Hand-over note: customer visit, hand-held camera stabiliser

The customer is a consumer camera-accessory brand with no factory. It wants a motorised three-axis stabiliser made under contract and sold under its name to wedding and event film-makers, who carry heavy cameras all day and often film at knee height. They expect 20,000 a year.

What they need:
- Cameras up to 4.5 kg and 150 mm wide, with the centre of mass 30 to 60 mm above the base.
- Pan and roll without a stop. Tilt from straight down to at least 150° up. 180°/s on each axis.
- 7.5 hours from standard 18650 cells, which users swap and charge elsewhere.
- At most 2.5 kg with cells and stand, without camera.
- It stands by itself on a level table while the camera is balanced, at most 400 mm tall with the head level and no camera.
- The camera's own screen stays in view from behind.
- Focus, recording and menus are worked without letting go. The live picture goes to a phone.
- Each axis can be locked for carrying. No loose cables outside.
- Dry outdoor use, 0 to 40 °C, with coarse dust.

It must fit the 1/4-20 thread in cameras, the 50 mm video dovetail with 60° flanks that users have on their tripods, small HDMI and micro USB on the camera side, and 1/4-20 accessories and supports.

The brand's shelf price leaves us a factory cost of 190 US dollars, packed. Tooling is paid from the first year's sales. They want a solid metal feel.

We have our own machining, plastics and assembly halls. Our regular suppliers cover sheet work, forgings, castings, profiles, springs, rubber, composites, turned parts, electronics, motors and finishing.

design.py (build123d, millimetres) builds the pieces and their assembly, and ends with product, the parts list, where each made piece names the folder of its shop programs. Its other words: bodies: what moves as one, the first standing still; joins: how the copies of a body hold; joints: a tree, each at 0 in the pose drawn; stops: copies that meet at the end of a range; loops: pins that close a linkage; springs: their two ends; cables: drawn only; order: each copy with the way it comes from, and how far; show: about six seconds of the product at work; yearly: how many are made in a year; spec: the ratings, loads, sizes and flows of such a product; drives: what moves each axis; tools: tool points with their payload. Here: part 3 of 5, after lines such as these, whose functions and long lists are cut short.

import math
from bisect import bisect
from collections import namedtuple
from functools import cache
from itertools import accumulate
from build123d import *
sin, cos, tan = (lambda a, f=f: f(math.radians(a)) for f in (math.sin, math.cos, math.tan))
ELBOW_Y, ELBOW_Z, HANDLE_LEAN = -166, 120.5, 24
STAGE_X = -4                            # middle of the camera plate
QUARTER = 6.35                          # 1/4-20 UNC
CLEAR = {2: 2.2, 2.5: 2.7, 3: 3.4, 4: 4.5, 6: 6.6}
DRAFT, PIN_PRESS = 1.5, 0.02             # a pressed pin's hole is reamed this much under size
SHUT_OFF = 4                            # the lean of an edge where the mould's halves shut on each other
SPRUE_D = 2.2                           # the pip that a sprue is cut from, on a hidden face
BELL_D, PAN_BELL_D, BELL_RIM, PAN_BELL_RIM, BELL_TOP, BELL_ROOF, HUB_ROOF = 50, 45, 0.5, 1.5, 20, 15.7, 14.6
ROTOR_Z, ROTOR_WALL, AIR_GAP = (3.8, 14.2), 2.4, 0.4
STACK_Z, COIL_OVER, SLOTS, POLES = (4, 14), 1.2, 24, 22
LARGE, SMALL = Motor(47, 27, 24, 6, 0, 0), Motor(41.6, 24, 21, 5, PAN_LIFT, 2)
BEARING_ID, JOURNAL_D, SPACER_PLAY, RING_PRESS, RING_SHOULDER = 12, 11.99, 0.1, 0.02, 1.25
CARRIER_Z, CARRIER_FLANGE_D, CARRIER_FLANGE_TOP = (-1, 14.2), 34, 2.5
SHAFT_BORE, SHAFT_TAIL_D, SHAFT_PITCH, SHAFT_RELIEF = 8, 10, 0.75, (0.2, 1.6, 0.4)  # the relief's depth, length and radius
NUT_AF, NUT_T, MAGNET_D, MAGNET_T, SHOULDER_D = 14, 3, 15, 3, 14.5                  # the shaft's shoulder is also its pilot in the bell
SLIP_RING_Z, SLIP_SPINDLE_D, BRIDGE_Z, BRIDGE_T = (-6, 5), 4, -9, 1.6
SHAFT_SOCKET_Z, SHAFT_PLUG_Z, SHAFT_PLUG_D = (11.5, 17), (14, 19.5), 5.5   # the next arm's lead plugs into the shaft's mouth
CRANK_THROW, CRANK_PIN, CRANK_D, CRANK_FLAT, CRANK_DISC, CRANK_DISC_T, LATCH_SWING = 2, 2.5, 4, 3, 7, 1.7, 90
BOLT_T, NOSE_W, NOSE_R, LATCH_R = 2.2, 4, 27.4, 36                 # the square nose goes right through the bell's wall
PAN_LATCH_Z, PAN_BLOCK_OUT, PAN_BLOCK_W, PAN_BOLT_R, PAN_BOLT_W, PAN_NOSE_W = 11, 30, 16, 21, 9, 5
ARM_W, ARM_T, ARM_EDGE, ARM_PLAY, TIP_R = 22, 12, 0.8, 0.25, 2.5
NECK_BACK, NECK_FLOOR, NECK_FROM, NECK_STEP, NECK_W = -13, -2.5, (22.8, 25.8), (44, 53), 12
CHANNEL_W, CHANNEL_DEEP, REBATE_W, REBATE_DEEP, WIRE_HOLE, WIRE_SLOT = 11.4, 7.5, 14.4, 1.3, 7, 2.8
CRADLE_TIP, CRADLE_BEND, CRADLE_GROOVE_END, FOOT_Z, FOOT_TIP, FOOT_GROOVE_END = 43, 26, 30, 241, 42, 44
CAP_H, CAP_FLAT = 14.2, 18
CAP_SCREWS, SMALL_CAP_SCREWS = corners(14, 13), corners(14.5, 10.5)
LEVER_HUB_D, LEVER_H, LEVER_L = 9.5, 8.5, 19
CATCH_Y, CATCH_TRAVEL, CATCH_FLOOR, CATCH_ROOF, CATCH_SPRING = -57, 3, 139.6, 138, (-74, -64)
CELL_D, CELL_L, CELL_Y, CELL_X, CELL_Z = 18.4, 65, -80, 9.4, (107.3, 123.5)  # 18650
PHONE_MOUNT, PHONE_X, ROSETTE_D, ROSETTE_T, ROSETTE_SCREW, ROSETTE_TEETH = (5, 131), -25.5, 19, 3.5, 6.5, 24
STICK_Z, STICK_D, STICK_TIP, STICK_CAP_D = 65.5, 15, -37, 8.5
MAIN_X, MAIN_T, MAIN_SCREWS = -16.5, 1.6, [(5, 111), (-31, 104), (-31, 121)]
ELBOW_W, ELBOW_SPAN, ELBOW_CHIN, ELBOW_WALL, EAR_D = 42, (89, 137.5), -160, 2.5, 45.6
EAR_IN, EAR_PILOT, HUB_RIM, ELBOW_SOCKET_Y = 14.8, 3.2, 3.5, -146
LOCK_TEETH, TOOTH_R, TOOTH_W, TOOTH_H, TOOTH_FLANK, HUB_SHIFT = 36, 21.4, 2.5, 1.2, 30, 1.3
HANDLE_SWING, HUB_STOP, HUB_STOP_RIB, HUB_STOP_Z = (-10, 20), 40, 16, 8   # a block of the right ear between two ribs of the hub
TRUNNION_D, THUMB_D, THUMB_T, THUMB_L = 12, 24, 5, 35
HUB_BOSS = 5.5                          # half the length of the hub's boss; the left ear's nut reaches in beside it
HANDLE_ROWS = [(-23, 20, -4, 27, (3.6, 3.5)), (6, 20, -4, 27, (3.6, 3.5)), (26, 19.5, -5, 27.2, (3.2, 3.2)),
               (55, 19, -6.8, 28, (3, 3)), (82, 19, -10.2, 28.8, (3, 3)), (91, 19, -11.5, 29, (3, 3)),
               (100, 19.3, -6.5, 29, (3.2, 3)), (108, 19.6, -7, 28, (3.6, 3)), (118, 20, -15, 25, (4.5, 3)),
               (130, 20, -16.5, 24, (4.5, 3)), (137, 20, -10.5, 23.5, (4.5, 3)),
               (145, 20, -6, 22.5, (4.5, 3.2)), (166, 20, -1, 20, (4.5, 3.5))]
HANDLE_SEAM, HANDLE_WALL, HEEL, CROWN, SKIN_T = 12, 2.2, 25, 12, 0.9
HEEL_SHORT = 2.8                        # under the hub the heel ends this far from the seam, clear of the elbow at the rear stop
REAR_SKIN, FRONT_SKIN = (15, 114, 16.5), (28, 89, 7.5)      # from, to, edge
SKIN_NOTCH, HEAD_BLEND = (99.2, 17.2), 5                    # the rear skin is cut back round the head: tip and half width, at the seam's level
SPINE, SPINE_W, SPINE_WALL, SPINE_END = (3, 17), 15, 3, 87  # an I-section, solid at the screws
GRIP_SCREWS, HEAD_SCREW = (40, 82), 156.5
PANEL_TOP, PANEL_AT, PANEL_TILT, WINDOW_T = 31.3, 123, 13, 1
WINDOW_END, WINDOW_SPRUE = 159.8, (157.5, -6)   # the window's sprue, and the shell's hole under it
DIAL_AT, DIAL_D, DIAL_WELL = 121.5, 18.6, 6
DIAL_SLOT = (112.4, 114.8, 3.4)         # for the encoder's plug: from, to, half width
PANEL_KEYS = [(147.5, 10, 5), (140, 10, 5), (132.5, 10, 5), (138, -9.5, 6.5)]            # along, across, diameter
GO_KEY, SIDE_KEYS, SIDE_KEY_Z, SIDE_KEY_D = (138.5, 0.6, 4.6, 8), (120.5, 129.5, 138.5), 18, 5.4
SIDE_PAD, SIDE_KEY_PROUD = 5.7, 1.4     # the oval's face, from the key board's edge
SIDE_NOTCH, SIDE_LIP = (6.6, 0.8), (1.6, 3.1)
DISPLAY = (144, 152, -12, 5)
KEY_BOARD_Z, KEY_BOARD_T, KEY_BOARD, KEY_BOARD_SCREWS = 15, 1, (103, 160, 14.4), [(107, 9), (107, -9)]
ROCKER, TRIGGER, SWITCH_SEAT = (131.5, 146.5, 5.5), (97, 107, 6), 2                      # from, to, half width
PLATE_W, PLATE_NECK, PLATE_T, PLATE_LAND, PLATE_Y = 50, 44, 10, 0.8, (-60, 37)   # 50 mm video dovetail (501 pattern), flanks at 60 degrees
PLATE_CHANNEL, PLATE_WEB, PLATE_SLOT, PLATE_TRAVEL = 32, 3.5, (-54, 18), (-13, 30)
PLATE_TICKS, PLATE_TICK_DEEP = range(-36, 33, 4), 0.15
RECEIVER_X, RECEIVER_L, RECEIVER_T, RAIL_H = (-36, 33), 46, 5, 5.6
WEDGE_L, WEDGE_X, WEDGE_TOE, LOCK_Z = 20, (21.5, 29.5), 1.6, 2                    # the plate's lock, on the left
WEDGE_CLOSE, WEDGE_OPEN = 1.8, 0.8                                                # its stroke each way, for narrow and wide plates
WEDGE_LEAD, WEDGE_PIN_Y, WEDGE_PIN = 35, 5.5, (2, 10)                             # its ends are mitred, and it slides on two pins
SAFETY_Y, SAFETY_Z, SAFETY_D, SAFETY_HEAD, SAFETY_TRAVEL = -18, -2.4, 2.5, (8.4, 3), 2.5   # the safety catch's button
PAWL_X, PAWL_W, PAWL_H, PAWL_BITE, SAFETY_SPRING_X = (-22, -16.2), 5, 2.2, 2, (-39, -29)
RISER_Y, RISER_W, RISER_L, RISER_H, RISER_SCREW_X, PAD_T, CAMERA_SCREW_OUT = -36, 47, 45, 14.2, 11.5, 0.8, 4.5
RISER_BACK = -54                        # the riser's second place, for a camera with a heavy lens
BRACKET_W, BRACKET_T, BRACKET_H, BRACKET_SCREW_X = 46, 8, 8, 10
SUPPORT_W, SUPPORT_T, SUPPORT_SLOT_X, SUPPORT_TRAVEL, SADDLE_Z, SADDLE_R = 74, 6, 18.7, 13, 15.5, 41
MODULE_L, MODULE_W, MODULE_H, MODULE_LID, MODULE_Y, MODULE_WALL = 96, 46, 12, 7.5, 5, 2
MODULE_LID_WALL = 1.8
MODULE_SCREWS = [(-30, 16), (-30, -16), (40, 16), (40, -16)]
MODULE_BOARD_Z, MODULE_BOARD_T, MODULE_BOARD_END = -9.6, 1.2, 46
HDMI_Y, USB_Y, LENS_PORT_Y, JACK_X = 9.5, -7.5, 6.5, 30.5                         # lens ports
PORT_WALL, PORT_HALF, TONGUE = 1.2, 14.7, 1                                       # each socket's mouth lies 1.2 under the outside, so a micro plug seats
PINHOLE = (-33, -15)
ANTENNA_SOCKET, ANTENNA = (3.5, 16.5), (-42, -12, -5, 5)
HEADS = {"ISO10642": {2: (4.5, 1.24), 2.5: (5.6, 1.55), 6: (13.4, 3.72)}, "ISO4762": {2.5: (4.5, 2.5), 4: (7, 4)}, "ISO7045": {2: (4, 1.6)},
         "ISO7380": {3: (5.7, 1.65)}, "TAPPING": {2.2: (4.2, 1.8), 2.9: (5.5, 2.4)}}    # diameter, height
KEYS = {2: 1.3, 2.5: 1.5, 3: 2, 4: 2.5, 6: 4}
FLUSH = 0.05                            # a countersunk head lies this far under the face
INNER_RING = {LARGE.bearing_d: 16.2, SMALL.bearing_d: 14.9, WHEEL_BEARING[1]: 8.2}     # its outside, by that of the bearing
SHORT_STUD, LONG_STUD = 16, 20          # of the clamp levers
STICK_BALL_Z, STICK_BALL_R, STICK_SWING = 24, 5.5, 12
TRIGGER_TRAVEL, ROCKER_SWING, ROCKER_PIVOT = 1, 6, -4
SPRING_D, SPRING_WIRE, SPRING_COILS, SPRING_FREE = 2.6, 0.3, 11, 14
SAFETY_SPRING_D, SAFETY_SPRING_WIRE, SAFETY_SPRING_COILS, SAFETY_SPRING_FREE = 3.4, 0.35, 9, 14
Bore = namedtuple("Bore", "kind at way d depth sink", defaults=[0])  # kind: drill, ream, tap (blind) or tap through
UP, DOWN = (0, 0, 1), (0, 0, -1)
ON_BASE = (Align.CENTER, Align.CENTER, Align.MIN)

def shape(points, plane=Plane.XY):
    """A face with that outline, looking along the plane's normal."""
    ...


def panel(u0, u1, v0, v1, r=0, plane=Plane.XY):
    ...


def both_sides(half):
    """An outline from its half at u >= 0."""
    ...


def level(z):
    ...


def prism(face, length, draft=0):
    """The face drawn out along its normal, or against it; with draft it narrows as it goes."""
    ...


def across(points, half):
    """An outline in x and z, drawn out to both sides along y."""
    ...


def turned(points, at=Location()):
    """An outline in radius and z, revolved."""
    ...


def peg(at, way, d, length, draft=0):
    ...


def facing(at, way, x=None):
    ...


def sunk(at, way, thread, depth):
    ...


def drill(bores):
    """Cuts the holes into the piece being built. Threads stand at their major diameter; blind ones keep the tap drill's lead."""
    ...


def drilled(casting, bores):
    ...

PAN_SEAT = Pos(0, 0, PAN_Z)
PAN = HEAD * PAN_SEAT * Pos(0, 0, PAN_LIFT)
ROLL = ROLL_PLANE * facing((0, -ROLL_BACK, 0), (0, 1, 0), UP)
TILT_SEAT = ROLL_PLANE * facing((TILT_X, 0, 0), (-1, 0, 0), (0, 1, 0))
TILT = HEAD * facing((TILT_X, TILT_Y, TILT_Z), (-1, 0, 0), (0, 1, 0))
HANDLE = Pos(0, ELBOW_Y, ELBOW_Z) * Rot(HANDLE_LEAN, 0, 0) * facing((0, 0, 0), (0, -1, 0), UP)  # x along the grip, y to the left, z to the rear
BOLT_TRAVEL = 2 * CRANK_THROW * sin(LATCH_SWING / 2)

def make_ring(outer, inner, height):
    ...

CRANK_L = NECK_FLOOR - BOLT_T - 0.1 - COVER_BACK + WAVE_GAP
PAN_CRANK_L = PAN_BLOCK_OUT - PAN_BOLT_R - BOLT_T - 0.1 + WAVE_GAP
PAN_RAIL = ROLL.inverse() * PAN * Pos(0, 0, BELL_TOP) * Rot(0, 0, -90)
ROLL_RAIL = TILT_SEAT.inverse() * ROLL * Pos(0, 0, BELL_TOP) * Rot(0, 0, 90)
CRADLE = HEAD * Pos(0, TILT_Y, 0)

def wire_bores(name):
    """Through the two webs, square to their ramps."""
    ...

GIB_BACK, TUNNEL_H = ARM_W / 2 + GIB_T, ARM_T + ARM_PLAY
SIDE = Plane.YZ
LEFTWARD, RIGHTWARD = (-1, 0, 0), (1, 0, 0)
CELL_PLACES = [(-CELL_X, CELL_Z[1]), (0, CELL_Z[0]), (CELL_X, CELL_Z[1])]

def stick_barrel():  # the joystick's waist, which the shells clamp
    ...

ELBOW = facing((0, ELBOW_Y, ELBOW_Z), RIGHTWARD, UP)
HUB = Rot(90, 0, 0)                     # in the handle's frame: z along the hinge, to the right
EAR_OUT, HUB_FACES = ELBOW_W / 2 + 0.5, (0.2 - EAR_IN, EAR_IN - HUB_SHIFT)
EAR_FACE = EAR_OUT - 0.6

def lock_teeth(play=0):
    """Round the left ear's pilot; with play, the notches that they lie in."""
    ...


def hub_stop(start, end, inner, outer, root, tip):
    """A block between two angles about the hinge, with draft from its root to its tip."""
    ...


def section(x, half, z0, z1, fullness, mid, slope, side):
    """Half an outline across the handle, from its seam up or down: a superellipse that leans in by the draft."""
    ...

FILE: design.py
def rounded(row, depth, in_plan):
    """Rows that close an end, round in plan or from the side."""
    x, half, z0, z1, *fullness = row
    out = []
    for f in (0.12, 0.2, 0.3, 0.4, 0.5, 0.6, 0.7, 0.8, 0.87, 0.93, 0.97, 0.99, 1):
        wide, deep = (f, 1 - (1 - f) ** 4 * 1.3) if in_plan else (1, f)
        out.append((x + depth * (1 - math.sqrt(1 - f * f)), half * wide, HANDLE_SEAM + (z0 - HANDLE_SEAM) * deep,
                    HANDLE_SEAM + (z1 - HANDLE_SEAM) * deep, *fullness))
    return out


def even(rows, count=56):
    """Rows at even steps, on curves that pass through the given ones and never overshoot them."""
    steps = [math.hypot(b[0] - a[0], max(abs(v - u) for u, v in zip(a[1:4], b[1:4]))) for a, b in zip(rows, rows[1:])]
    rates = [[(v - u) / h for u, v in zip(a, b)] for a, b, h in zip(rows, rows[1:], steps)]
    slopes = [rates[0], *([2 * p * q / (p + q) if p * q > 0 else 0 for p, q in zip(a, b)] for a, b in zip(rates, rates[1:])), rates[-1]]
    out = []
    for i in range(count):
        s, k = i * sum(steps) / (count - 1), 0
        while k < len(steps) - 1 and s > steps[k]:
            s, k = s - steps[k], k + 1
        t, h = s / steps[k], steps[k]
        out.append([(1 + 2 * t) * (1 - t) ** 2 * a + t * (1 - t) ** 2 * h * p + t * t * (3 - 2 * t) * b + t * t * (t - 1) * h * q
                    for a, b, p, q in zip(rows[k], rows[k + 1], slopes[k], slopes[k + 1])])
    return out


@cache
def grip(side, wall=0):
    """The handle's rear (1) or front (-1) half; with a wall, the room inside it, which reaches past the seam."""
    rows = [(*r[:4], *r[4]) for r in HANDLE_ROWS]
    near = lambda rows, k: (rows[max(k - 1, 0)], rows[min(k + 1, len(rows) - 1)])
    steep = lambda rows, k, i: math.hypot(1, (near(rows, k)[1][i] - near(rows, k)[0][i]) / (near(rows, k)[1][0] - near(rows, k)[0][0]))
    rows = [(r[0], r[1] - wall, r[2] + wall * steep(rows, k, 2), r[3] - wall * steep(rows, k, 3), *r[4:]) for k, r in enumerate(rows)]
    first, last = (rows[0][0] + wall, *rows[0][1:]), (rows[-1][0] - wall, *rows[-1][1:])
    rows = even([*rounded(first, HEEL - wall, False), *rows[1:-1], *rounded(last, wall - CROWN, True)[::-1]])
    mid = HANDLE_SEAM - side * 0.3 * bool(wall)
    return Solid.make_loft([section(*r[:4], r[4:], mid, tan(DRAFT) * min(steep(rows, k, 1), 4), side) for k, r in enumerate(rows)])


def panel_z(x):
    return PANEL_TOP - (x - PANEL_AT) * tan(PANEL_TILT)


def under_panel(depth):
    return across([(90, panel_z(90) - depth), (175, panel_z(175) - depth), (175, 0), (90, 0)], 30)


def island(inset):
    """The raised head that carries the panel."""
    half = [(105.5 + inset, 14.6 - inset, 14.5 - inset), (136, 17.6 - inset, 60), (162.6 - inset, 17.6 - inset, 9 - inset)]
    return prism(shape([*half, *((x, -y, r) for x, y, r in half[::-1])], level(HANDLE_SEAM + 2)), 24, 8) & under_panel(1.15 * inset)


def window_plan(play):
    half = [(110 + play, 10.8 - play, 11), (133, 14.2 - play, 40), (WINDOW_END - play, 14.6 - play, 6.5)]
    return prism(shape([*half, *((x, -y, r) for x, y, r in half[::-1])], level(15)), 25)

def key_posts(more, z, height):
    x, y, w, long = GO_KEY
    return [*(peg((kx, ky, z), UP, d + 2 * more, height) for kx, ky, d in PANEL_KEYS),
            prism(panel(x - w / 2 - more, x + w / 2 + more, y - long / 2 - more, y + long / 2 + more, w / 2 + more - 0.05, level(z)), height)]


def skin_window(skin, side, play=0):
    x0, x1, edge = skin
    far = edge + side * 24
    window = across([(x0 + play, edge + side * play, 7), (x1 - play, edge + side * play, 4), (x1 + 2.5 - play, far), (x0 - 2.5 + play, far)], 30)
    tip, half = SKIN_NOTCH[0] - play, SKIN_NOTCH[1] + play
    return window - prism(panel(tip, tip + 3 * half, -half, half, half - 1, level(HANDLE_SEAM)), 30, SHUT_OFF) if side > 0 else window


def hub_room():
    return peg((0, -30, 0), (0, 1, 0), EAR_D + 1, 60)


def chin_room():
    return prism(panel(-40, 0, -29, 29, 0, level(HANDLE_SEAM - 1)), HEEL_SHORT + 1, SHUT_OFF)


def dial_shaft(d, z=15):
    return peg((DIAL_AT, 0, z), UP, d, 25)


def side_key_holes(length=12):
    return [peg((x, 13, SIDE_KEY_Z), (0, 1, 0), SIDE_KEY_D + 0.3, length) for x in SIDE_KEYS]


def rear_openings():
    x0, x1, y0, y1 = DISPLAY
    return [*key_posts(0.2, KEY_BOARD_Z + 4, 20), prism(panel(x0 + 1, x1 - 1, y0 + 1, y1 - 1, 0.5, level(KEY_BOARD_Z + 4)), 20),
            prism(panel(*DIAL_SLOT[:2], -DIAL_SLOT[2], DIAL_SLOT[2], 0.8, level(KEY_BOARD_Z + 4)), 9.5),
            peg((*WINDOW_SPRUE, KEY_BOARD_Z + 4), UP, SPRUE_D + 1.2, 6)]


def side_key_pad(more, length):
    """The flat oval that the side keys stand on."""
    r = SIDE_KEY_D / 2 + 1.3 + more
    oval = panel(SIDE_KEYS[0] - r, SIDE_KEYS[-1] + r, -r, r, r - 0.05)
    return facing((0, KEY_BOARD[2], SIDE_KEY_Z), (0, 1, 0), RIGHTWARD) * prism(oval, length, 0 if more else 3)


@cache
def blended_head():
    head = grip(1) + island(0)
    on = lambda solid, edge: solid.distance_to(edge.position_at(0.5)) < 0.001
    return head.fillet(HEAD_BLEND, [edge for edge in head.edges() if on(island(0), edge) and on(grip(1), edge)])


def make_rear_shell():
    top = KEY_BOARD_Z + KEY_BOARD_T
    inside = grip(1, 1.4)
    with BuildPart() as shell:
        add([blended_head(), side_key_pad(0, SIDE_PAD)])
        add([grip(1, HANDLE_WALL), island(HANDLE_WALL)], mode=Mode.SUBTRACT)
        add(skin_window(REAR_SKIN, 1) - grip(1, SKIN_T), mode=Mode.SUBTRACT)
        add([hub_room(), chin_room()], mode=Mode.SUBTRACT)
        # Well of the dial, bosses on the spine and for the board
        add((peg((DIAL_AT, 0, 20), UP, DIAL_D + 3.6, 16, -1) & under_panel(1.5)) - under_panel(DIAL_WELL + 1.4))
        add([peg((x, 0, SPINE[1]), UP, 6.2, 14, -1) & inside for x in GRIP_SCREWS])
        add([peg((*p, top), UP, 4.6, 14, -0.8) & inside for p in KEY_BOARD_SCREWS])
        add(peg((HEAD_SCREW, 0, top), UP, 4.8, 8, -1) & under_panel(1.5))
        add([*(peg((x, 0, SPINE[1]), UP, 2.3, 7) for x in GRIP_SCREWS), *(peg((*p, top), UP, 1.7, 7) for p in KEY_BOARD_SCREWS),
             peg((HEAD_SCREW, 0, top), UP, 1.7, 5.2)], mode=Mode.SUBTRACT)
        add([window_plan(0) - under_panel(WINDOW_T), peg((DIAL_AT, 0, 20), UP, DIAL_D + 0.8, 20, -1) - under_panel(DIAL_WELL)], mode=Mode.SUBTRACT)
        add(rear_openings() + side_key_holes(), mode=Mode.SUBTRACT)
    return shell.part


def switch_well(switch, more):
    x0, x1, half = switch
    return prism(panel(x0 - more, x1 + more, -half - more, half + more, 1.5 + more, level(-20)), 20 + SWITCH_SEAT + (more == 0), 0.6)


SCREW_FLOOR = 2


def front_openings():
    wells = [(x, SPINE[0] - SCREW_FLOOR, 6, 3.1) for x in GRIP_SCREWS] + [(HEAD_SCREW, KEY_BOARD_Z - 1.5, 4.6, 2.4)]
    return [switch_well(ROCKER, 0), switch_well(TRIGGER, 0),
            *(turned([(0, -20), (d / 2 + (z + 20) * tan(0.7), -20), (d / 2, z), (hole / 2, z), (hole / 2, z + 3), (0, z + 3)], Pos(x, 0, 0))
              for x, z, d, hole in wells)]


def front_end():
    """The front shell stops at the hub."""
    return [hub_room(), across([(EAR_D / 2 + 0.5, 0), (EAR_D / 2 + 0.5 + 30 * tan(SHUT_OFF), -30), (-40, -30), (-40, 30), (0, 30), (0, 0)], 30)]


def make_front_shell():
    inside = grip(-1, 1.4)
    with BuildPart() as shell:
        add(grip(-1))
        add(grip(-1, HANDLE_WALL), mode=Mode.SUBTRACT)
        add(skin_window(FRONT_SKIN, -1) - grip(-1, SKIN_T), mode=Mode.SUBTRACT)
        add(front_end(), mode=Mode.SUBTRACT)
        # Wells of the screws and the two switches
        add([peg((x, 0, SPINE[0]), DOWN, 8.8, 18, -0.7) & inside for x in GRIP_SCREWS] + [switch_well(s, 1.5) & inside for s in (ROCKER, TRIGGER)])
        add(peg((HEAD_SCREW, 0, KEY_BOARD_Z), DOWN, 7, KEY_BOARD_Z + 0.3, -0.7))
        add(front_openings(), mode=Mode.SUBTRACT)
    return shell.part


def skin(outline, side):
    with BuildPart() as rubber:
        add(grip(side) & skin_window(outline, side, 0.2))
        add(grip(side, SKIN_T), mode=Mode.SUBTRACT)
    return rubber.part


def make_rear_skin():
    return skin(REAR_SKIN, 1)


def make_front_skin():
    return skin(FRONT_SKIN, -1)


WINDOW_PIP = (*WINDOW_SPRUE, panel_z(WINDOW_END) - WINDOW_T)


def make_panel_window():
    with BuildPart() as window:
        add(window_plan(0.1) & under_panel(0))
        add([under_panel(WINDOW_T), dial_shaft(DIAL_D + 1.2), *key_posts(0.2, 15, 25)], mode=Mode.SUBTRACT)
        add(peg(WINDOW_PIP, UP, SPRUE_D, WINDOW_T, -3))
    return window.part


MAT_FEET, MAT_T = 2.2, 0.9
MAT_Z = KEY_BOARD_Z + KEY_BOARD_T + MAT_FEET


def make_keypad():
    """Its mat stands on four feet, just clear of the switches, and its shoulders under the panel."""
    with BuildPart() as keypad:
        add(prism(shape([(129.2, 13, 1), (151, 13, 1), (151, 6.6, 1), (143, 6.6, 1), (143, -13.3, 1), (134, -13.3, 1), (134, 6.6, 1), (129.2, 6.6, 1)],
                        level(MAT_Z)), MAT_T))
        add([post & under_panel(-0.9) for post in key_posts(0, MAT_Z, 16)])
        add([post & under_panel(1.15 * HANDLE_WALL) for post in key_posts(0.45, MAT_Z, 16)])
        add([peg((x, y, MAT_Z), DOWN, 1.6, MAT_FEET) for x, y in ((135, -4.6), (142, -4.6), (135.3, 5.6), (142, 5.6))])
    return keypad.part


def make_side_keys():
    """z points out of the handle's left flank."""
    r, top, (half, lip) = SIDE_KEY_D / 2, SIDE_PAD + SIDE_KEY_PROUD, SIDE_LIP
    with BuildPart() as keys:
        add(prism(panel(SIDE_KEYS[0] - 4, SIDE_KEYS[-1] + 4, -1, 4.5, 1), 0.7))
        add([turned([(0, 0), (r, 0), (r, top - 0.2, 1.2), (0, top)], Pos(x, 0, 0)) for x in SIDE_KEYS])
        add([prism(panel(x - half, x + half, 0, r + 1.3, 0.5), lip, 1) for x in SIDE_KEYS])
    return keys.part


DIAL = Pos(DIAL_AT, 0, panel_z(DIAL_AT)) * Rot(0, PANEL_TILT, 0)


def dial_stem(low, play=0):
    """The encoder's 6 mm shaft, with its flat."""
    return peg((0, 0, -0.9), DOWN, 6 + play, -0.9 - low) - Solid.make_box(2, 8, 3, Plane((2 + play / 2, -4, -2.8)))


def make_dial():
    r = DIAL_D / 2 - 0.3
    with BuildPart() as dial:
        add(turned([(0, -2.6), (4.4, -2.6), (4.5, -0.9), (r - 1.4, -0.9), (r - 1.3, -2.4), (r, -2.4), (r - 0.1, 0.7),
                    (5, 0.7), (4.7, 0.2), (4.3, 0.2), (4, 0.8), (0, 1)]))
        add(dial_stem(-2.7), mode=Mode.SUBTRACT)
        groove = prism(shape([(0, 0.3), (0.45, 0.8), (-0.45, 0.8)], Plane.YZ.offset(r - 2.4)), 3)
        add([Rot(0, 0, a) * groove for a in range(0, 360, 12)], mode=Mode.SUBTRACT)
    return dial.part


def make_key_board():
    x0, x1, half = KEY_BOARD
    wide, deep = SIDE_NOTCH
    with BuildPart() as board:
        extrude(shape([(x0, half, 2), (x0, -half, 2), (x1 - 6, -half, 2), (x1, -8, 2), (x1, 8, 2), (x1 - 6, half, 2)]), KEY_BOARD_T)
        add([prism(panel(x - wide / 2, x + wide / 2, half - deep, half + 2, 0.6), KEY_BOARD_T) for x in SIDE_KEYS], mode=Mode.SUBTRACT)
        with Locations(*KEY_BOARD_SCREWS, (HEAD_SCREW, 0)):
            Cylinder(1.2, 4, mode=Mode.SUBTRACT)
    return board.part


HUB_WIRE_Y, HUB_WIRE_ANGLES = 7.2, (-HANDLE_LEAN - 100, 26)
HUB_WIRE_WAYS = [Bore("notch", (EAR_D / 2 * cos(a), HUB_WIRE_Y, EAR_D / 2 * sin(a)), (-cos(a), 0, -sin(a)), WIRE_HOLE, HUB_RIM + 1) for a in HUB_WIRE_ANGLES]
CORE_BORES = [Bore("drill", (x, 0, SPINE[0]), UP, 3.1, SPINE[1] - SPINE[0] + 0.5) for x in GRIP_SCREWS]
TRUNNION_END = EAR_FACE + 0.3


def hub_notches():
    """Open to the left: the lead is laid in with its plugs on."""
    r, floor = WIRE_HOLE / 2, WIRE_HOLE / 2 - HUB_WIRE_Y
    notch = prism(shape(both_sides([(r + 0.3, -EAR_IN - 1), (r - 0.1, floor, r - 0.2)]), SIDE.offset(EAR_D / 2 - HUB_RIM - 1.2)), HUB_RIM + 1.7)
    return [Rot(0, 0, a) * notch for a in HUB_WIRE_ANGLES]


@cache
def core_casting():
    """The hub between the elbow's ears, and the spine that the shells are screwed to."""
    r, rim, web, bore = EAR_D / 2, EAR_D / 2 - HUB_RIM, SPINE_WALL / 2, CLEAR[6] / 2
    (left, right), seat = HUB_FACES, EAR_IN - EAR_PILOT - 0.3
    hub = [(bore, 0), (bore + 0.45, TRUNNION_END), (TRUNNION_D / 2 - 0.35, TRUNNION_END), (TRUNNION_D / 2 + 0.15, web, 1), (rim - 0.5, web, 1),
           (rim, seat - HUB_SHIFT), (rim + 0.1, right), (r - 0.25, right), (r, 0), (r - 0.25, left), (rim + 0.1, left), (rim, -seat),
           (rim - 0.5, -web, 1), (6.1, -web, 1), (5.8, -HUB_BOSS), (bore + 0.1, -HUB_BOSS)]
    low, high = SPINE
    spine = shape([(16, low - 4), (34, low, 20), (SPINE_END, low, 4), (SPINE_END, high, 4), (8, high)])
    bays = [(17, GRIP_SCREWS[0] - 4), (GRIP_SCREWS[0] + 4, GRIP_SCREWS[1] - 4)]
    first, last = 180 - HUB_STOP / 2 - HANDLE_SWING[1], 180 + HUB_STOP / 2 - HANDLE_SWING[0]
    with BuildPart() as core:
        add([prism(spine, side * SPINE_W / 2, 1.5) for side in (1, -1)])
        add([prism(panel(*bay, low + SPINE_WALL, high - SPINE_WALL, 1.5, level(side * web)), side * SPINE_W / 2, -3) for bay in bays for side in (1, -1)],
            mode=Mode.SUBTRACT)
        add(peg((0, 0, left), UP, 2 * rim + 2, right - left), mode=Mode.SUBTRACT)
        add(turned(hub))
        add([hub_stop(a, a + HUB_STOP_RIB, 5.5, rim + 1, web - 0.5, HUB_STOP_Z + 2) for a in (first - HUB_STOP_RIB, last)])
        add([*lock_teeth(0.15), *hub_notches()], mode=Mode.SUBTRACT)
    return HUB * core.part


def make_handle_core():
    return drilled(core_casting(), CORE_BORES)


# ---- Camera stage
FOOT_CLAMP = CRADLE * Pos(STAGE_X, 0, FOOT_Z) * Rot(0, 0, -90)
STAGE = CRADLE * Pos(STAGE_X, 0, FOOT_Z + CAP_H + RECEIVER_T)
MODULE = CRADLE * Pos(STAGE_X, MODULE_Y, FOOT_Z)
LOCK = STAGE * Rot(0, 0, 180)
SUPPORT = STAGE * facing((0, PLATE_Y[1] + SUPPORT_T, PLATE_T + BRACKET_H / 2), (0, -1, 0), RIGHTWARD)
FOOT_SCREWS = [(y, -x) for x, y in SMALL_CAP_SCREWS]
FLANK_TOP = PLATE_LAND + (PLATE_W - PLATE_NECK) / 2 * tan(60)
flank_x = lambda z: PLATE_W / 2 - (z - PLATE_LAND) / tan(60)
PLATE_SECTION = both_sides([(PLATE_CHANNEL / 2, PLATE_T - PLATE_WEB), (PLATE_CHANNEL / 2, 0), (PLATE_W / 2, 0), (PLATE_W / 2, PLATE_LAND),
                            (PLATE_NECK / 2, FLANK_TOP), (PLATE_NECK / 2, PLATE_T)])
PLATE_BORES = [Bore("drill", (s * x, y, PLATE_T - PLATE_WEB), UP, CLEAR[3], PLATE_WEB + 0.5) for s in (1, -1)
               for x, y in ((RISER_SCREW_X, RISER_Y), (BRACKET_SCREW_X, PLATE_Y[1] - BRACKET_T / 2))]
SPARE_BORES = [Bore("drill", (s * RISER_SCREW_X, RISER_BACK, PLATE_T - PLATE_WEB), UP, CLEAR[3], PLATE_WEB + 0.5) for s in (1, -1)]
# Inside the plate's left leg: a ramp that pushes the safety pawl aside as the plate goes in, and the rebate that it then springs into
PAWL_TIP = -PLATE_CHANNEL / 2 - PAWL_BITE
SAFETY_REBATE = (PAWL_TIP - 1.6, 2 - PLATE_CHANNEL / 2, SAFETY_Y - PAWL_W / 2 - PLATE_TRAVEL[1], SAFETY_Y + PAWL_W / 2 - PLATE_TRAVEL[0], PAWL_H + 0.3)
SAFETY_RAMP = [(PAWL_TIP - 0.8, PLATE_Y[0]), (-PLATE_CHANNEL / 2, PLATE_Y[0] + 5.5)]
FLANK = Plane((-PLATE_NECK / 2, 0, FLANK_TOP), x_dir=(0, 1, 0), z_dir=(-sin(60), 0, cos(60)))  # its y runs down the left flank
tick_length = lambda y: 3 if y % 12 == 0 else 1.8


def make_camera_plate():
    x0, x1, y0, y1, deep = SAFETY_REBATE
    with BuildPart() as plate:
        add(Pos(0, sum(PLATE_Y) / 2, 0) * across(PLATE_SECTION, (PLATE_Y[1] - PLATE_Y[0]) / 2))
        with BuildSketch(level(PLATE_T)):
            with Locations((0, sum(PLATE_SLOT) / 2)):
                SlotCenterToCenter(PLATE_SLOT[1] - PLATE_SLOT[0], CLEAR[6], rotation=90)
        extrude(amount=-PLATE_T, mode=Mode.SUBTRACT)
        add([prism(panel(x0, x1, y0, y1, 1.5), deep), prism(shape([*SAFETY_RAMP, (-PLATE_CHANNEL / 2, PLATE_Y[0])]), deep)], mode=Mode.SUBTRACT)
        vee = lambda y: shape([(y, -PLATE_TICK_DEEP), (y + 2 * PLATE_TICK_DEEP, PLATE_TICK_DEEP), (y - 2 * PLATE_TICK_DEEP, PLATE_TICK_DEEP)],
                              Plane.XZ.offset(0.1))
        add([FLANK.location * prism(vee(y), -tick_length(y) - 0.1) for y in PLATE_TICKS], mode=Mode.SUBTRACT)
        drill(PLATE_BORES + SPARE_BORES)
    return plate.part


RECEIVER_SECTION = [(RECEIVER_X[0], -RECEIVER_T), (RECEIVER_X[1], -RECEIVER_T), (RECEIVER_X[1], RAIL_H), (flank_x(RAIL_H), RAIL_H),
                    (PLATE_W / 2 + 0.2, PLATE_LAND - 0.2 * tan(60)), (PLATE_W / 2 + 0.2, 0),
                    (-PLATE_W / 2 - WEDGE_OPEN, 0), (-PLATE_W / 2 - WEDGE_OPEN, PLATE_LAND), (-flank_x(RAIL_H) - WEDGE_OPEN, RAIL_H), (RECEIVER_X[0], RAIL_H)]
WEDGE_BACK = WEDGE_X[1]
WEDGE_POCKET = (-WEDGE_BACK - WEDGE_OPEN, WEDGE_CLOSE - WEDGE_X[0], -WEDGE_L / 2 - 1, WEDGE_L / 2 + 1)
PAWL_POCKET = (PAWL_X[0] - 0.6, PAWL_X[1] + SAFETY_TRAVEL + 0.6, SAFETY_Y - PAWL_W / 2 - 0.3, SAFETY_Y + PAWL_W / 2 + 0.3)
WEDGE_PIN_BORES = [Bore("ream", (RECEIVER_X[0], s * WEDGE_PIN_Y, LOCK_Z), RIGHTWARD, WEDGE_PIN[0] - PIN_PRESS, 6.8) for s in (1, -1)]
SAFETY_BORES = [Bore("drill", (RECEIVER_X[0], SAFETY_Y, SAFETY_Z), RIGHTWARD, d, to - RECEIVER_X[0])
                for d, to in ((SAFETY_D + 0.1, PAWL_X[0] + 0.5), (SAFETY_SPRING_D + 0.2, SAFETY_SPRING_X[1]))]
RECEIVER_BORES = [*(sunk((*p, 0), DOWN, 2.5, RECEIVER_T + 0.5) for p in FOOT_SCREWS),
                  Bore("tap through", (RECEIVER_X[0], 0, LOCK_Z), RIGHTWARD, 4, 6.8), *WEDGE_PIN_BORES, *SAFETY_BORES]


def make_receiver():
    with BuildPart() as receiver:
        add(across(RECEIVER_SECTION, RECEIVER_L / 2))
        add([prism(panel(*WEDGE_POCKET, 1.5, level(-WEDGE_TOE)), 10), prism(panel(*PAWL_POCKET, 1.5), -RECEIVER_T)], mode=Mode.SUBTRACT)
        drill(RECEIVER_BORES)
    return receiver.part


WEDGE_SECTION = [(WEDGE_X[0], -WEDGE_TOE), (WEDGE_BACK, -WEDGE_TOE), (WEDGE_BACK, RAIL_H), (flank_x(RAIL_H), RAIL_H),
                 (PLATE_W / 2 + 0.1, PLATE_LAND - 0.1 * tan(60)), (PLATE_W / 2 + 0.1, -0.15), (WEDGE_X[0], -0.15)]
WEDGE_BORES = [Bore("drill", (WEDGE_BACK, s * WEDGE_PIN_Y, LOCK_Z), LEFTWARD, WEDGE_PIN[0] + 0.1, 4.1) for s in (1, -1)]


def make_plate_wedge():
    toe = WEDGE_L / 2 - (WEDGE_BACK - WEDGE_X[0]) * tan(WEDGE_LEAD)
    with BuildPart() as wedge:
        add(across(WEDGE_SECTION, WEDGE_L / 2))
        add(prism(shape([(WEDGE_X[0], toe), (WEDGE_X[0], -toe), (WEDGE_BACK, -WEDGE_L / 2), (WEDGE_BACK, WEDGE_L / 2)], level(-5)), 15), mode=Mode.INTERSECT)
        drill(WEDGE_BORES)
    return wedge.part


PAWL_SECTION = [(PAWL_X[0], 0.3 - RECEIVER_T), (PAWL_X[1], 0.3 - RECEIVER_T), (PAWL_X[1], 0.15), (PAWL_TIP + 3, 0.15), (PAWL_TIP + 3, PAWL_H),
                (PAWL_TIP, PAWL_H), (PAWL_TIP, -0.15), (PAWL_X[0], -0.15)]
PAWL_BORES = [Bore("tap through", (PAWL_X[0], 0, SAFETY_Z), RIGHTWARD, 2, PAWL_X[1] - PAWL_X[0] + 0.3)]


def make_safety_pawl():
    """Stands in the plate's rebate until the button pushes it in"""
    with BuildPart() as pawl:
        add(across(PAWL_SECTION, PAWL_W / 2))
        drill(PAWL_BORES)
    return pawl.part


SAFETY_THREAD, SAFETY_RELIEF, SAFETY_DIMPLE = 4.5, 1.1, 3.6


def safety_outline():
    """From the tip; the shoulder that bears on the pawl lies at z = 0."""
    stem, head = PAWL_X[0] - SAFETY_SPRING_X[0], SAFETY_HEAD[0] / 2
    return [(0.75, -SAFETY_THREAD), (1, 0.25 - SAFETY_THREAD), (1, -SAFETY_RELIEF), (0.75, -SAFETY_RELIEF), (0.75, 0), (SAFETY_D / 2, 0),
            (SAFETY_D / 2, stem), (head - 0.6, stem), (head, stem + 0.6), (head, stem + SAFETY_HEAD[1])]


def make_safety_pin():
    with BuildPart() as pin:
        end = safety_outline()[-1][1]
        add(turned([(0, -SAFETY_THREAD), *safety_outline(), (SAFETY_DIMPLE / 2, end), (0, end - SAFETY_DIMPLE / 2)]))
    return pin.part


def make_safety_spring():
    return make_ring(SAFETY_SPRING_D, SAFETY_SPRING_D - 2 * SAFETY_SPRING_WIRE, SAFETY_SPRING_X[1] - SAFETY_SPRING_X[0])


RISER_BORES = [Bore("tap", (s * RISER_SCREW_X, 0, 0), UP, 3, 5.5) for s in (1, -1)]
RISER_NOTCH = both_sides([(PLATE_CHANNEL / 2 + 0.1, 0), (PLATE_CHANNEL / 2 - 0.1, 3)])
CLIP_SEAT, CLIP_T, CLIP_GROOVE, CLIP_WAY = RISER_H - 1.1, 0.7, 5, 9    # the clip is laid in beside the screw, and pushed on sideways


@cache
def riser_casting():
    w, long = RISER_W / 2, RISER_L / 2
    with BuildPart() as riser:
        add(prism(panel(-w, w, -long, long, 1.5), RISER_H, 1))
        add(prism(panel(2.5 - w, w - 2.5, 2.5 - long, long - 2.5, 2), RISER_H - 2.8, 2), mode=Mode.SUBTRACT)
        add([peg((0, 0, 0), UP, 12.6, RISER_H - 2, -2), *(peg(b.at, UP, 6, RISER_H - 2, -1.5) for b in RISER_BORES)])
        add([Pos(0, s * long, 0) * across(RISER_NOTCH, 3) for s in (1, -1)], mode=Mode.SUBTRACT)
        add([peg((0, 0, 0), UP, CLEAR[6] + 0.4, RISER_H, 0.9), prism(panel(-5.8 - CLIP_WAY, 5.8, -5.8, 5.8, 5.7, level(CLIP_SEAT)), 2, -3)], mode=Mode.SUBTRACT)
    return riser.part


def make_riser():
    return drilled(riser_casting(), RISER_BORES)


PAD_SIZE, PAD_HOLE, PAD_PITCH, PAD_GROOVE = (RISER_W - 2, RISER_L - 2), 12, 3, 0.25


def make_riser_pad():
    with BuildPart() as pad:
        with BuildSketch():
            RectangleRounded(*PAD_SIZE, 1.5)
            Circle(PAD_HOLE / 2, mode=Mode.SUBTRACT)
        extrude(amount=PAD_T)
        groove = prism(shape(both_sides([(0.35, PAD_T - PAD_GROOVE), (0.55, PAD_T + 0.1)]), SIDE.offset(-RISER_W)), 2 * RISER_W)
        add([Rot(0, 0, 45) * Pos(0, k * PAD_PITCH, 0) * groove for k in range(-9, 10)], mode=Mode.SUBTRACT)
    return pad.part


CAMERA_HEAD_D, CAMERA_HEAD_T, COIN_SLOT = 14, 3.5, (1.6, 1.8)
CAMERA_GROOVE = PLATE_WEB + CLIP_SEAT
CAMERA_SCREW_L = PLATE_WEB + RISER_H + PAD_T + CAMERA_SCREW_OUT


def camera_screw_outline():
    """From the tip; the head bears at z = 0. 1/4-20 camera screw"""
    r = QUARTER / 2
    return [(r - 0.7, CAMERA_SCREW_L), (r, CAMERA_SCREW_L - 0.7), (r, 0), (CAMERA_HEAD_D / 2, 0), (CAMERA_HEAD_D / 2, -CAMERA_HEAD_T)]


def make_camera_screw():
    with BuildPart() as screw:
        add(turned([(0, CAMERA_SCREW_L), *camera_screw_outline(), (0, -CAMERA_HEAD_T)]))
        add(Pos(0, 0, CAMERA_GROOVE) * make_ring(8, CLIP_GROOVE, CLIP_T + 0.1), mode=Mode.SUBTRACT)
        with Locations((0, 0, -CAMERA_HEAD_T)):
            Box(CAMERA_HEAD_D + 1, COIN_SLOT[0], COIN_SLOT[1], align=ON_BASE, mode=Mode.SUBTRACT)
    return screw.part


BRACKET_BORES = [*(Bore("tap through", (s * BRACKET_SCREW_X, 0, -BRACKET_H / 2), UP, 3, BRACKET_H + 0.5) for s in (1, -1)),
                 Bore("tap through", (-SUPPORT_SLOT_X, BRACKET_T / 2, 0), (0, -1, 0), 4, BRACKET_T + 0.5),
                 Bore("ream", (SUPPORT_SLOT_X, BRACKET_T / 2, 0), (0, -1, 0), 4 - PIN_PRESS, BRACKET_T + 0.5)]


def make_support_bracket():
    with BuildPart() as bracket:
        Box(BRACKET_W, BRACKET_T, BRACKET_H)
        drill(BRACKET_BORES)
    return bracket.part


def make_lens_support():
    """z points to the rear."""
    w = SUPPORT_W / 2
    pockets = [panel(-3.4, 3.4, -12, 12, 3.3, level(SUPPORT_T))]
    for s in (1, -1):
        pockets += [panel(*sorted((s * 5.4, s * 14.2)), 4, 13.2, 2, level(SUPPORT_T)),
                    shape([(s * 23, 3, 0.9), (s * 30.7, 23.5, 1.2), (s * 23, 18.5, 1.2)], level(SUPPORT_T))]
    with BuildPart() as support:
        add(prism(shape(both_sides([(21, -17, 5), (24.5, -3, 10), (w, 31, 1.5), (w - 5, 34)])), SUPPORT_T, DRAFT))
        add(peg((0, SADDLE_Z + SADDLE_R, 0), UP, 2 * SADDLE_R, SUPPORT_T, -DRAFT), mode=Mode.SUBTRACT)
        add([prism(face, -3, 3) for face in pockets], mode=Mode.SUBTRACT)
        add([prism(panel(s * SUPPORT_SLOT_X - 2.3, s * SUPPORT_SLOT_X + 2.3, -2.2, SUPPORT_TRAVEL + 2.2, 2.25, level(SUPPORT_T)), -SUPPORT_T, 1.3)
             for s in (1, -1)], mode=Mode.SUBTRACT)
    return support.part


LEAD_CLIP_X, LEAD_CLIP_Y, LEAD_CLIP_L, LEAD_CLIP_H = (-36, -24, -8), 8, 16, 8.5     # x of its tip, its wall and its foot's end


def make_lead_clip():
    """Holds the camera's HDMI and USB leads, 3 to 5 thick, beside the plate. Its tongue lies over the gap between two fingers, so the
    mould needs no slide."""
    (tip, wall, end), half, top = LEAD_CLIP_X, LEAD_CLIP_L / 2, LEAD_CLIP_H
    foot = [(end + 1, 0), (wall, 0), (wall + 0.2, top), (wall + 1.8, top), (wall + 2, 2, 1), (end + 1, 2)]
    finger = [(wall + 1, 0), (tip - 1, 0), (tip - 1, 3.2), (tip + 1.4, 3.2), (tip + 1.5, 2), (wall + 1, 2)]
    tongue = [(wall + 1, top), (tip - 1, top), (tip - 1, 5.8), (tip + 1.4, 5.8), (tip + 1.5, 7), (wall - 0.2, 7, 0.8), (wall, 0), (wall + 1, 0)]
    with BuildPart() as clip:
        add(across(foot, half + 1))
        add([across(tongue, 2.5), *(Pos(0, s * 6, 0) * across(finger, 2.5) for s in (1, -1))])
        add(prism(panel(tip, end, -half, half, 1, level(-1)), top + 2, 1), mode=Mode.INTERSECT)
    return clip.part


# ---- Video module: z = 0 is its top, on which the cradle's foot slides
MODULE_BOARD_TOP = MODULE_BOARD_Z + MODULE_BOARD_T
MODULE_WIRE = (0, -MODULE_Y)
MODULE_WIRE_BORE = Bore("drill", (*MODULE_WIRE, 0), DOWN, WIRE_HOLE, 3)
CASE_BORES = [*(Bore("tap through", (x, y - MODULE_Y, 0), DOWN, 2.5, 6) for x, y in FOOT_SCREWS), MODULE_WIRE_BORE,
              *(Bore("tap", (*p, MODULE_BOARD_TOP), UP, 2, 4.5) for p in MODULE_SCREWS)]


def module_plan(inset, z):
    return panel(inset - MODULE_L / 2, MODULE_L / 2 - inset, inset - MODULE_W / 2, MODULE_W / 2 - inset, 3.5 - inset, level(z))


def module_ports(length=6):
    """For each side core, its way out and the openings that it leaves."""
    def window(end, y, w, h):
        return prism(panel(y - w / 2, y + w / 2, MODULE_BOARD_TOP - 0.3, MODULE_BOARD_TOP + h, 0.8, SIDE.offset(end * (MODULE_L / 2 - 2.6))), end * length)
    jack = turned([(0, 0), (2.4, 0), (2.4, 1.8), (4.3, 1.8), (4.3, length), (0, length)],
                  facing((JACK_X, 2.6 - MODULE_W / 2, MODULE_BOARD_TOP + 2.6), (0, -1, 0)))
    usb = 8.8, 3.1
    return {"-X": [window(-1, HDMI_Y, 9, 3.4), window(-1, USB_Y, *usb)], "+X": [window(1, s * LENS_PORT_Y, *usb) for s in (1, -1)], "-Y": [jack]}


@cache
def case_casting():
    with BuildPart() as case:
        add(prism(module_plan(0, -MODULE_H), MODULE_H, 1))
        chamfer(case.edges().group_by(Axis.Z)[-1], 0.5)
        add(prism(module_plan(MODULE_WALL, -MODULE_H), MODULE_H - MODULE_WALL, 1.5), mode=Mode.SUBTRACT)
        add(prism(panel(PORT_WALL - MODULE_L / 2, MODULE_L / 2 - PORT_WALL, -PORT_HALF, PORT_HALF, 1, level(-MODULE_H)), 8, 1), mode=Mode.SUBTRACT)
        add([peg((x, y - MODULE_Y, -5.5), UP, 5.6, 4, -2) for x, y in FOOT_SCREWS] + [peg((*p, MODULE_BOARD_TOP), UP, 5, 7, -2) for p in MODULE_SCREWS])
        add([port for ports in module_ports().values() for port in ports], mode=Mode.SUBTRACT)
    return case.part


def make_module_case():
    return drilled(case_casting(), CASE_BORES)


LID_SCREW_SEAT = MODULE_BOARD_Z - 2


def lid_wells():
    low = -MODULE_H - MODULE_LID
    return [turned([(0, low - 1), (2.35, low - 1), (2.15, LID_SCREW_SEAT), (CLEAR[2] / 2, LID_SCREW_SEAT), (CLEAR[2] / 2, MODULE_BOARD_Z), (0, MODULE_BOARD_Z)],
                   Pos(*p, 0)) for p in MODULE_SCREWS]


LID_BORES = [Bore("drill", (PINHOLE[0], -MODULE_W / 2, PINHOLE[1]), (0, 1, 0), 1, MODULE_WALL + 0.5)]


@cache
def lid_moulding():
    with BuildPart() as lid:
        add(prism(module_plan(0, -MODULE_H), -MODULE_LID, 1))
        chamfer(lid.edges().group_by(Axis.Z)[0], 0.5)
        add(prism(module_plan(MODULE_LID_WALL, -MODULE_H), MODULE_LID_WALL - MODULE_LID, 1.5), mode=Mode.SUBTRACT)
        fillet(lid.faces().filter_by(Plane.XY).sort_by(Axis.Z)[1].edges(), MODULE_LID_WALL / 2)
        add([peg((*p, MODULE_BOARD_Z), DOWN, 6.6, MODULE_LID + 1.1, -1.5) for p in MODULE_SCREWS])
        add(lid_wells(), mode=Mode.SUBTRACT)
    return lid.part


def make_module_lid():
    return drilled(lid_moulding(), LID_BORES)


def make_module_board():
    """A tongue at each end brings the sockets out to the thin wall; their lips overhang it."""
    end, flank, half = MODULE_BOARD_END - TONGUE, MODULE_W / 2 - MODULE_WALL - 0.4, PORT_HALF - 0.7
    quarter = [(half, end + TONGUE, 0.45), (half, end, 0.5), (flank, end, 1.1)]
    with BuildPart() as board:
        extrude(shape(both_sides([(y, -x, r) for y, x, r in quarter] + quarter[::-1])).rotate(Axis.Z, 90), MODULE_BOARD_T)
        with Locations(*MODULE_SCREWS):
            Cylinder(CLEAR[2] / 2, 4, mode=Mode.SUBTRACT)
    return board.part


# ---- Bought parts
def screw(standard, d, length):
    r, tip = d / 2, d / 8
    across_head, high = HEADS[standard][d]
    head = across_head / 2
    tops = {"ISO10642": [(r, -high), (head, 0), (0, 0)], "ISO4762": [(r, 0), (head, 0), (head, high, 0.25), (0, high)],
            "ISO7380": [(r, 0), (head, 0), (head, 0.15 * high), (0.8 * head, 0.7 * high, high), (0.4 * head, high), (0, high)]}
    top = tops.get(standard, [(r, 0), (head, 0), (head, 0.5 * high), (0.6 * head, high), (0, high)])
    point = [(0.1 * d, -length), (r, 0.8 * d - length)] if standard == "TAPPING" else [(r - tip, -length), (r, tip - length)]
    with BuildPart() as part:
        add(turned([(0, -length), *point, *top]))
        with BuildSketch(level(top[-1][1])):
            if standard in ("ISO7045", "TAPPING"):
                Rectangle(d, d / 4)
                Rectangle(d / 4, d)
            else:
                RegularPolygon(KEYS[d] / 2, 6, major_radius=False)
        extrude(amount=-0.55 * high, mode=Mode.SUBTRACT)
    return part.part


def set_screw(d, length):
    with BuildPart() as part:
        add(turned([(0, -length), (0.39 * d, -length), (d / 2, 0.12 * d - length), (d / 2, 0), (0, 0)]))
        with BuildSketch():
            RegularPolygon(d / 4, 6, major_radius=False)
        extrude(amount=-0.6 * d, mode=Mode.SUBTRACT)
    return part.part


def thumb_screw(d, length):
    with BuildPart() as part:
        add(turned([(0, -length), (0.4 * d, -length), (d / 2, 0.1 * d - length), (d / 2, 0), (THUMB_D / 2 - 0.5, 0), (THUMB_D / 2, 0.5),
                    (THUMB_D / 2, THUMB_T - 0.5), (THUMB_D / 2 - 0.5, THUMB_T), (0, THUMB_T)]))
        with PolarLocations(THUMB_D / 2, 30):
            Box(0.8, 0.8, THUMB_T, (0, 0, 45), align=ON_BASE, mode=Mode.SUBTRACT)
    return part.part


def dowel(d, length):
    return turned([(0, 0), (0.4 * d, 0), (d / 2, d / 10), (d / 2, length - d / 10), (0.4 * d, length), (0, length)])


def eased_ring(seat, other, height):
    """A ring whose two edges on the seat's diameter are chamfered."""
    r, edge = seat / 2, seat / 2 + math.copysign(0.3, other - seat)
    return turned([(other / 2, 0), (edge, 0), (r, 0.3), (r, height - 0.3), (edge, height), (other / 2, height)])


def bearing_rings(bore, outside, width):
    return eased_ring(bore, INNER_RING[outside], width), eased_ring(outside, INNER_RING[outside] + 0.4, width)


def shaft_nut():
    with BuildPart() as nut:
        with BuildSketch():
            RegularPolygon(NUT_AF / 2, 6, major_radius=False)
        extrude(amount=NUT_T)
        add(turned([(BEARING_ID / 2, 0), (NUT_AF / 2, 0), (NUT_AF / 2 + 1.2, 0.7), (NUT_AF / 2 + 1.2, NUT_T - 0.7),
                    (NUT_AF / 2, NUT_T), (BEARING_ID / 2, NUT_T)]), mode=Mode.INTERSECT)
    return nut.part

def stator(motor):
    """The laminated stack, with a coil on each tooth."""
    r, root, low, top = motor.rotor_d / 2 - ROTOR_WALL - AIR_GAP, motor.carrier_d / 2 + 1.4, STACK_Z[0] - motor.longer, STACK_Z[1]
    half = lambda x: x * tan(180 / SLOTS) - 0.25
    coil = prism(shape([(root, half(root)), (r - 1.1, half(r - 1.1)), (r - 1.1, -half(r - 1.1)), (root, -half(root))], level(low - COIL_OVER)),
                 top - low + 2 * COIL_OVER)
    with BuildPart() as part:
        add(Pos(0, 0, low) * eased_ring(motor.carrier_d, 2 * r, top - low))
        with PolarLocations(0, SLOTS):
            add(coil)
        with Locations((0, 0, low)), PolarLocations(r - 0.4, SLOTS, 180 / SLOTS):
            Box(1.2, 0.9, top - low, align=ON_BASE, mode=Mode.SUBTRACT)
    return part.part


def rotor(motor):
    """A steel ring, lined with magnets."""
    d, low, top = motor.rotor_d, ROTOR_Z[0] - motor.longer, ROTOR_Z[1]
    with BuildPart() as part:
        add(Pos(0, 0, low) * eased_ring(d, d - 2 * ROTOR_WALL, top - low))
        with Locations((0, 0, low)), PolarLocations(d / 2 - ROTOR_WALL + 0.5, POLES):
            Box(1.6, 0.9, top - low, align=ON_BASE, mode=Mode.SUBTRACT)
    return part.part


def shaft_connector():
    """A round socket, and its keyed plug."""
    (low, top), (seat, back) = SHAFT_SOCKET_Z, SHAFT_PLUG_Z
    plug = peg((0, 0, seat), UP, SHAFT_PLUG_D, back - seat) - Solid.make_box(2, 6, top - seat, Plane((SHAFT_PLUG_D / 2 - 0.6, -3, seat)))
    return peg((0, 0, low), UP, SHAFT_BORE - 0.1, top - low) - plug, plug


def antenna():
    return prism(panel(*ANTENNA, 1, level(1.8 - MODULE_H - MODULE_LID)), 0.3)


def slip_ring():
    low, top = SLIP_RING_Z
    capsule = turned([(SLIP_SPINDLE_D / 2 + 0.05, low), (SHAFT_BORE / 2 - 0.05, low), (SHAFT_BORE / 2 - 0.05, top),
                      (0, top), (0, low + 6), (SLIP_SPINDLE_D / 2 + 0.05, low + 6)])
    return capsule, peg((0, 0, low + 6), DOWN, SLIP_SPINDLE_D - 0.06, low + 6 - BRIDGE_Z)


def cell():
    return turned([(0, 0), (CELL_D / 2 - 0.4, 0), (CELL_D / 2, 0.5), (CELL_D / 2, CELL_L - 1.7), (CELL_D / 2 - 0.4, CELL_L - 1.2),
                   (3.3, CELL_L - 1.2), (3.3, CELL_L), (0, CELL_L)])


def e_clip():
    with BuildPart() as clip:
        add(make_ring(11, CLIP_GROOVE, CLIP_T))
        add(prism(shape([(0, 2.05), (1.5, 2.05), (6, 3), (6, -3), (1.5, -2.05), (0, -2.05)]), CLIP_T), mode=Mode.SUBTRACT)
    return clip.part


def joystick():
    ball = Pos(0, 0, STICK_BALL_Z) * Solid.make_sphere(STICK_BALL_R)
    case = turned([(0, 11), (6, 11), (6, 17.5), *stick_barrel(), (STICK_D / 2, 26.4),
                   (0, 26.4)]) - Pos(0, 0, STICK_BALL_Z) * Solid.make_sphere(STICK_BALL_R + 0.05)
    return case, ball + peg((0, 0, STICK_BALL_Z), UP, 2.45, -STICK_TIP - 1.6 - STICK_BALL_Z)


def dial_encoder():
    floor = -DIAL_WELL * cos(PANEL_TILT)
    return turned([(0, floor), (6.5, floor), (6.5, -3.2), (3.05, -3.2), (3.05, floor + 0.8), (0, floor + 0.8)]), dial_stem(floor + 0.8, -0.06)


def switch_case(switch):
    x0, x1, half = switch
    flange = prism(panel(x0 - 1, x1 + 1, -half - 1, half + 1, 2, level(SWITCH_SEAT)), 1)
    return flange + prism(panel(x0 + 0.3, x1 - 0.3, 0.3 - half, half - 0.3, 1.3, level(SWITCH_SEAT)), -4)


def trigger():
    x0, x1, half = TRIGGER
    stem = lambda d, top: peg(((x0 + x1) / 2, 0, -3.2), UP, d, top + 3.2)
    return switch_case(TRIGGER) - stem(4.1, 1 + TRIGGER_TRAVEL), prism(panel(x0 + 0.5, x1 - 0.5, 0.5 - half, half - 0.5, 1.5, level(-3.2)),
                                                                       -5.3, 2) + stem(4, 1)


def rocker():
    x0, x1, half = ROCKER
    mid = (x0 + x1) / 2
    axle = lambda d: peg((mid, 1 - half, ROCKER_PIVOT), (0, 1, 0), d, 2 * half - 2)
    paddle = across([(mid - 1, ROCKER_PIVOT), (x0 + 1.2, ROCKER_PIVOT - 0.6), (x0 + 1.8, -16, 0.8), (mid, -10.4, 8), (x1 - 1.2, -8.2, 0.8),
                     (x1 - 1.2, ROCKER_PIVOT - 0.6), (mid + 1, ROCKER_PIVOT)], half - 1)
    return switch_case(ROCKER) - axle(5.1), paddle + axle(5)


def display():
    x0, x1, y0, y1 = DISPLAY
    return prism(panel(x0, x1, y0, y1, 0, level(KEY_BOARD_Z + KEY_BOARD_T)), 10) & under_panel(1.15 * HANDLE_WALL + 0.1)


def make_catch_spring():
    return make_ring(SPRING_D, SPRING_D - 2 * SPRING_WIRE, CATCH_SPRING[1] - CATCH_SPRING[0])


# ---- Places
FLIP = Rot(180, 0, 0)
SEATS, ROTORS, MOTORS = [PAN_SEAT, ROLL, TILT_SEAT], [PAN, ROLL, TILT], (SMALL, LARGE, LARGE)
SHAFTS = [at * Pos(0, 0, -motor.lift) for at, motor in zip(ROTORS, MOTORS)]
bearing_places = lambda frames, motor: [at * Pos(0, 0, z) for at in frames for z in (CARRIER_Z[1] + motor.lift - motor.bearing_w, CARRIER_Z[0])]
# Pan, roll, tilt, foot. The roll clamp is turned over: its lever hangs below, out of the screen's view
CLAMPS = [*(rotor_frame * Pos(0, 0, BELL_TOP) * Rot(0, 0, turn) for rotor_frame, turn in zip(ROTORS, (0, 180, 0))), FOOT_CLAMP]
LATCH_OPEN = 180 - LATCH_SWING / 2
CRANKS = [PAN * facing((0, -PAN_BOLT_R - BOLT_T - 0.1, PAN_LATCH_Z), (0, -1, 0), DOWN) * Rot(0, 0, LATCH_OPEN),
          *(seat * Pos(-LATCH_R, 0, NECK_FLOOR - BOLT_T - 0.1) * FLIP * Rot(0, 0, -LATCH_OPEN) for seat in SEATS[1:])]
LATCHES = [crank * Pos(0, 0, length) for crank, length in zip(CRANKS, (PAN_CRANK_L, CRANK_L, CRANK_L))]
BOLTS = [PAN * facing((0, -PAN_BOLT_R, PAN_LATCH_Z + BOLT_TRAVEL / 2), (0, -1, 0), DOWN),
         *(seat * Pos(-LATCH_R - BOLT_TRAVEL / 2, 0, NECK_FLOOR - BOLT_T) for seat in SEATS[1:])]


def lever_at(frame, tip, z, stud, angle):
    """The top of a lever whose stud bears at x = tip."""
    return frame * facing((tip + stud, 0, z), RIGHTWARD, (0, 1, 0)) * Rot(0, 0, angle)


# The plate's lever sits further out on its long stud: with the wedge right in, it still turns outside the safety catch's button and the cradle's foot
LEVER_OUT = {"plate": WEDGE_CLOSE}
LEVERS = {"pan": lever_at(CLAMPS[0], GIB_BACK, ARM_T / 2, SHORT_STUD, 180), "foot": lever_at(CLAMPS[3], GIB_BACK, ARM_T / 2, SHORT_STUD, 170),
          "plate": lever_at(LOCK, WEDGE_BACK, LOCK_Z, LONG_STUD, 180), "roll": lever_at(CLAMPS[1], GIB_BACK, ARM_T / 2, LONG_STUD, -20),
          "tilt": lever_at(CLAMPS[2], GIB_BACK, ARM_T / 2, LONG_STUD, 0), "support": SUPPORT * Pos(-SUPPORT_SLOT_X, 0, -LEVER_H) * FLIP * Rot(0, 0, 100)}
SHORT_LEVERS = 2
SAFETY = STAGE * facing((PAWL_X[0], SAFETY_Y, SAFETY_Z), LEFTWARD)
SAFETY_SPRING = STAGE * facing((SAFETY_SPRING_X[1], SAFETY_Y, SAFETY_Z), LEFTWARD)
THUMB_SCREW = ELBOW * Pos(0, 0, TRUNNION_END)
RAIL_COVERS = {"pan": ROLL * PAN_RAIL, "roll": TILT_SEAT * ROLL_RAIL}
MAIN_BOARD = facing((MAIN_X, 0, 0), RIGHTWARD, (0, 1, 0))
ROSETTES = [facing((PHONE_X, *PHONE_MOUNT), LEFTWARD, UP), facing((-EAR_FACE, ELBOW_Y, ELBOW_Z), LEFTWARD, (0, 1, 0))]
RISER = STAGE * Pos(0, RISER_Y, PLATE_T)
BRACKET = STAGE * Pos(0, PLATE_Y[1] - BRACKET_T / 2, PLATE_T + BRACKET_H / 2)
CELLS = [facing((x, CELL_Y - way * CELL_L / 2, z), (0, way, 0)) for (x, z), way in zip(CELL_PLACES, (1, -1, 1))]
HEAD_SCREW_SEATS = [*((*p, KEY_BOARD_Z) for p in KEY_BOARD_SCREWS), (HEAD_SCREW, 0, KEY_BOARD_Z - 1.5)]
SPRING_Z = CATCH_ROOF - 0.25 - SPRING_D / 2


def heads(frame, bores, under=0):
    """Screws in these holes."""
    return [frame * facing(b.at, -Vector(b.way)) * Pos(0, 0, -under) for b in bores]


def sunk_heads(frame, bores):
    return heads(frame, [b for b in bores if b.sink], FLUSH)


arm_ways = lambda seat, name: [heads(seat, [bore], under)[0] for bore, under in zip(wire_bores(name), (-0.9, -0.1))]
WIRE_WAYS = {"Handle core-1": heads(HANDLE, HUB_WIRE_WAYS, 0.3), "Pan arm-1": arm_ways(ROLL, "pan"),
             "Roll arm-1": arm_ways(TILT_SEAT, "roll"), "Module case-1": heads(MODULE, [MODULE_WIRE_BORE], 0.3)}
GROMMETS = [(wall, at) for wall, places in WIRE_WAYS.items() for at in places]


if __name__ == "__main__":
    inner_ring, outer_ring = bearing_rings(BEARING_ID, LARGE.bearing_d, LARGE.bearing_w)
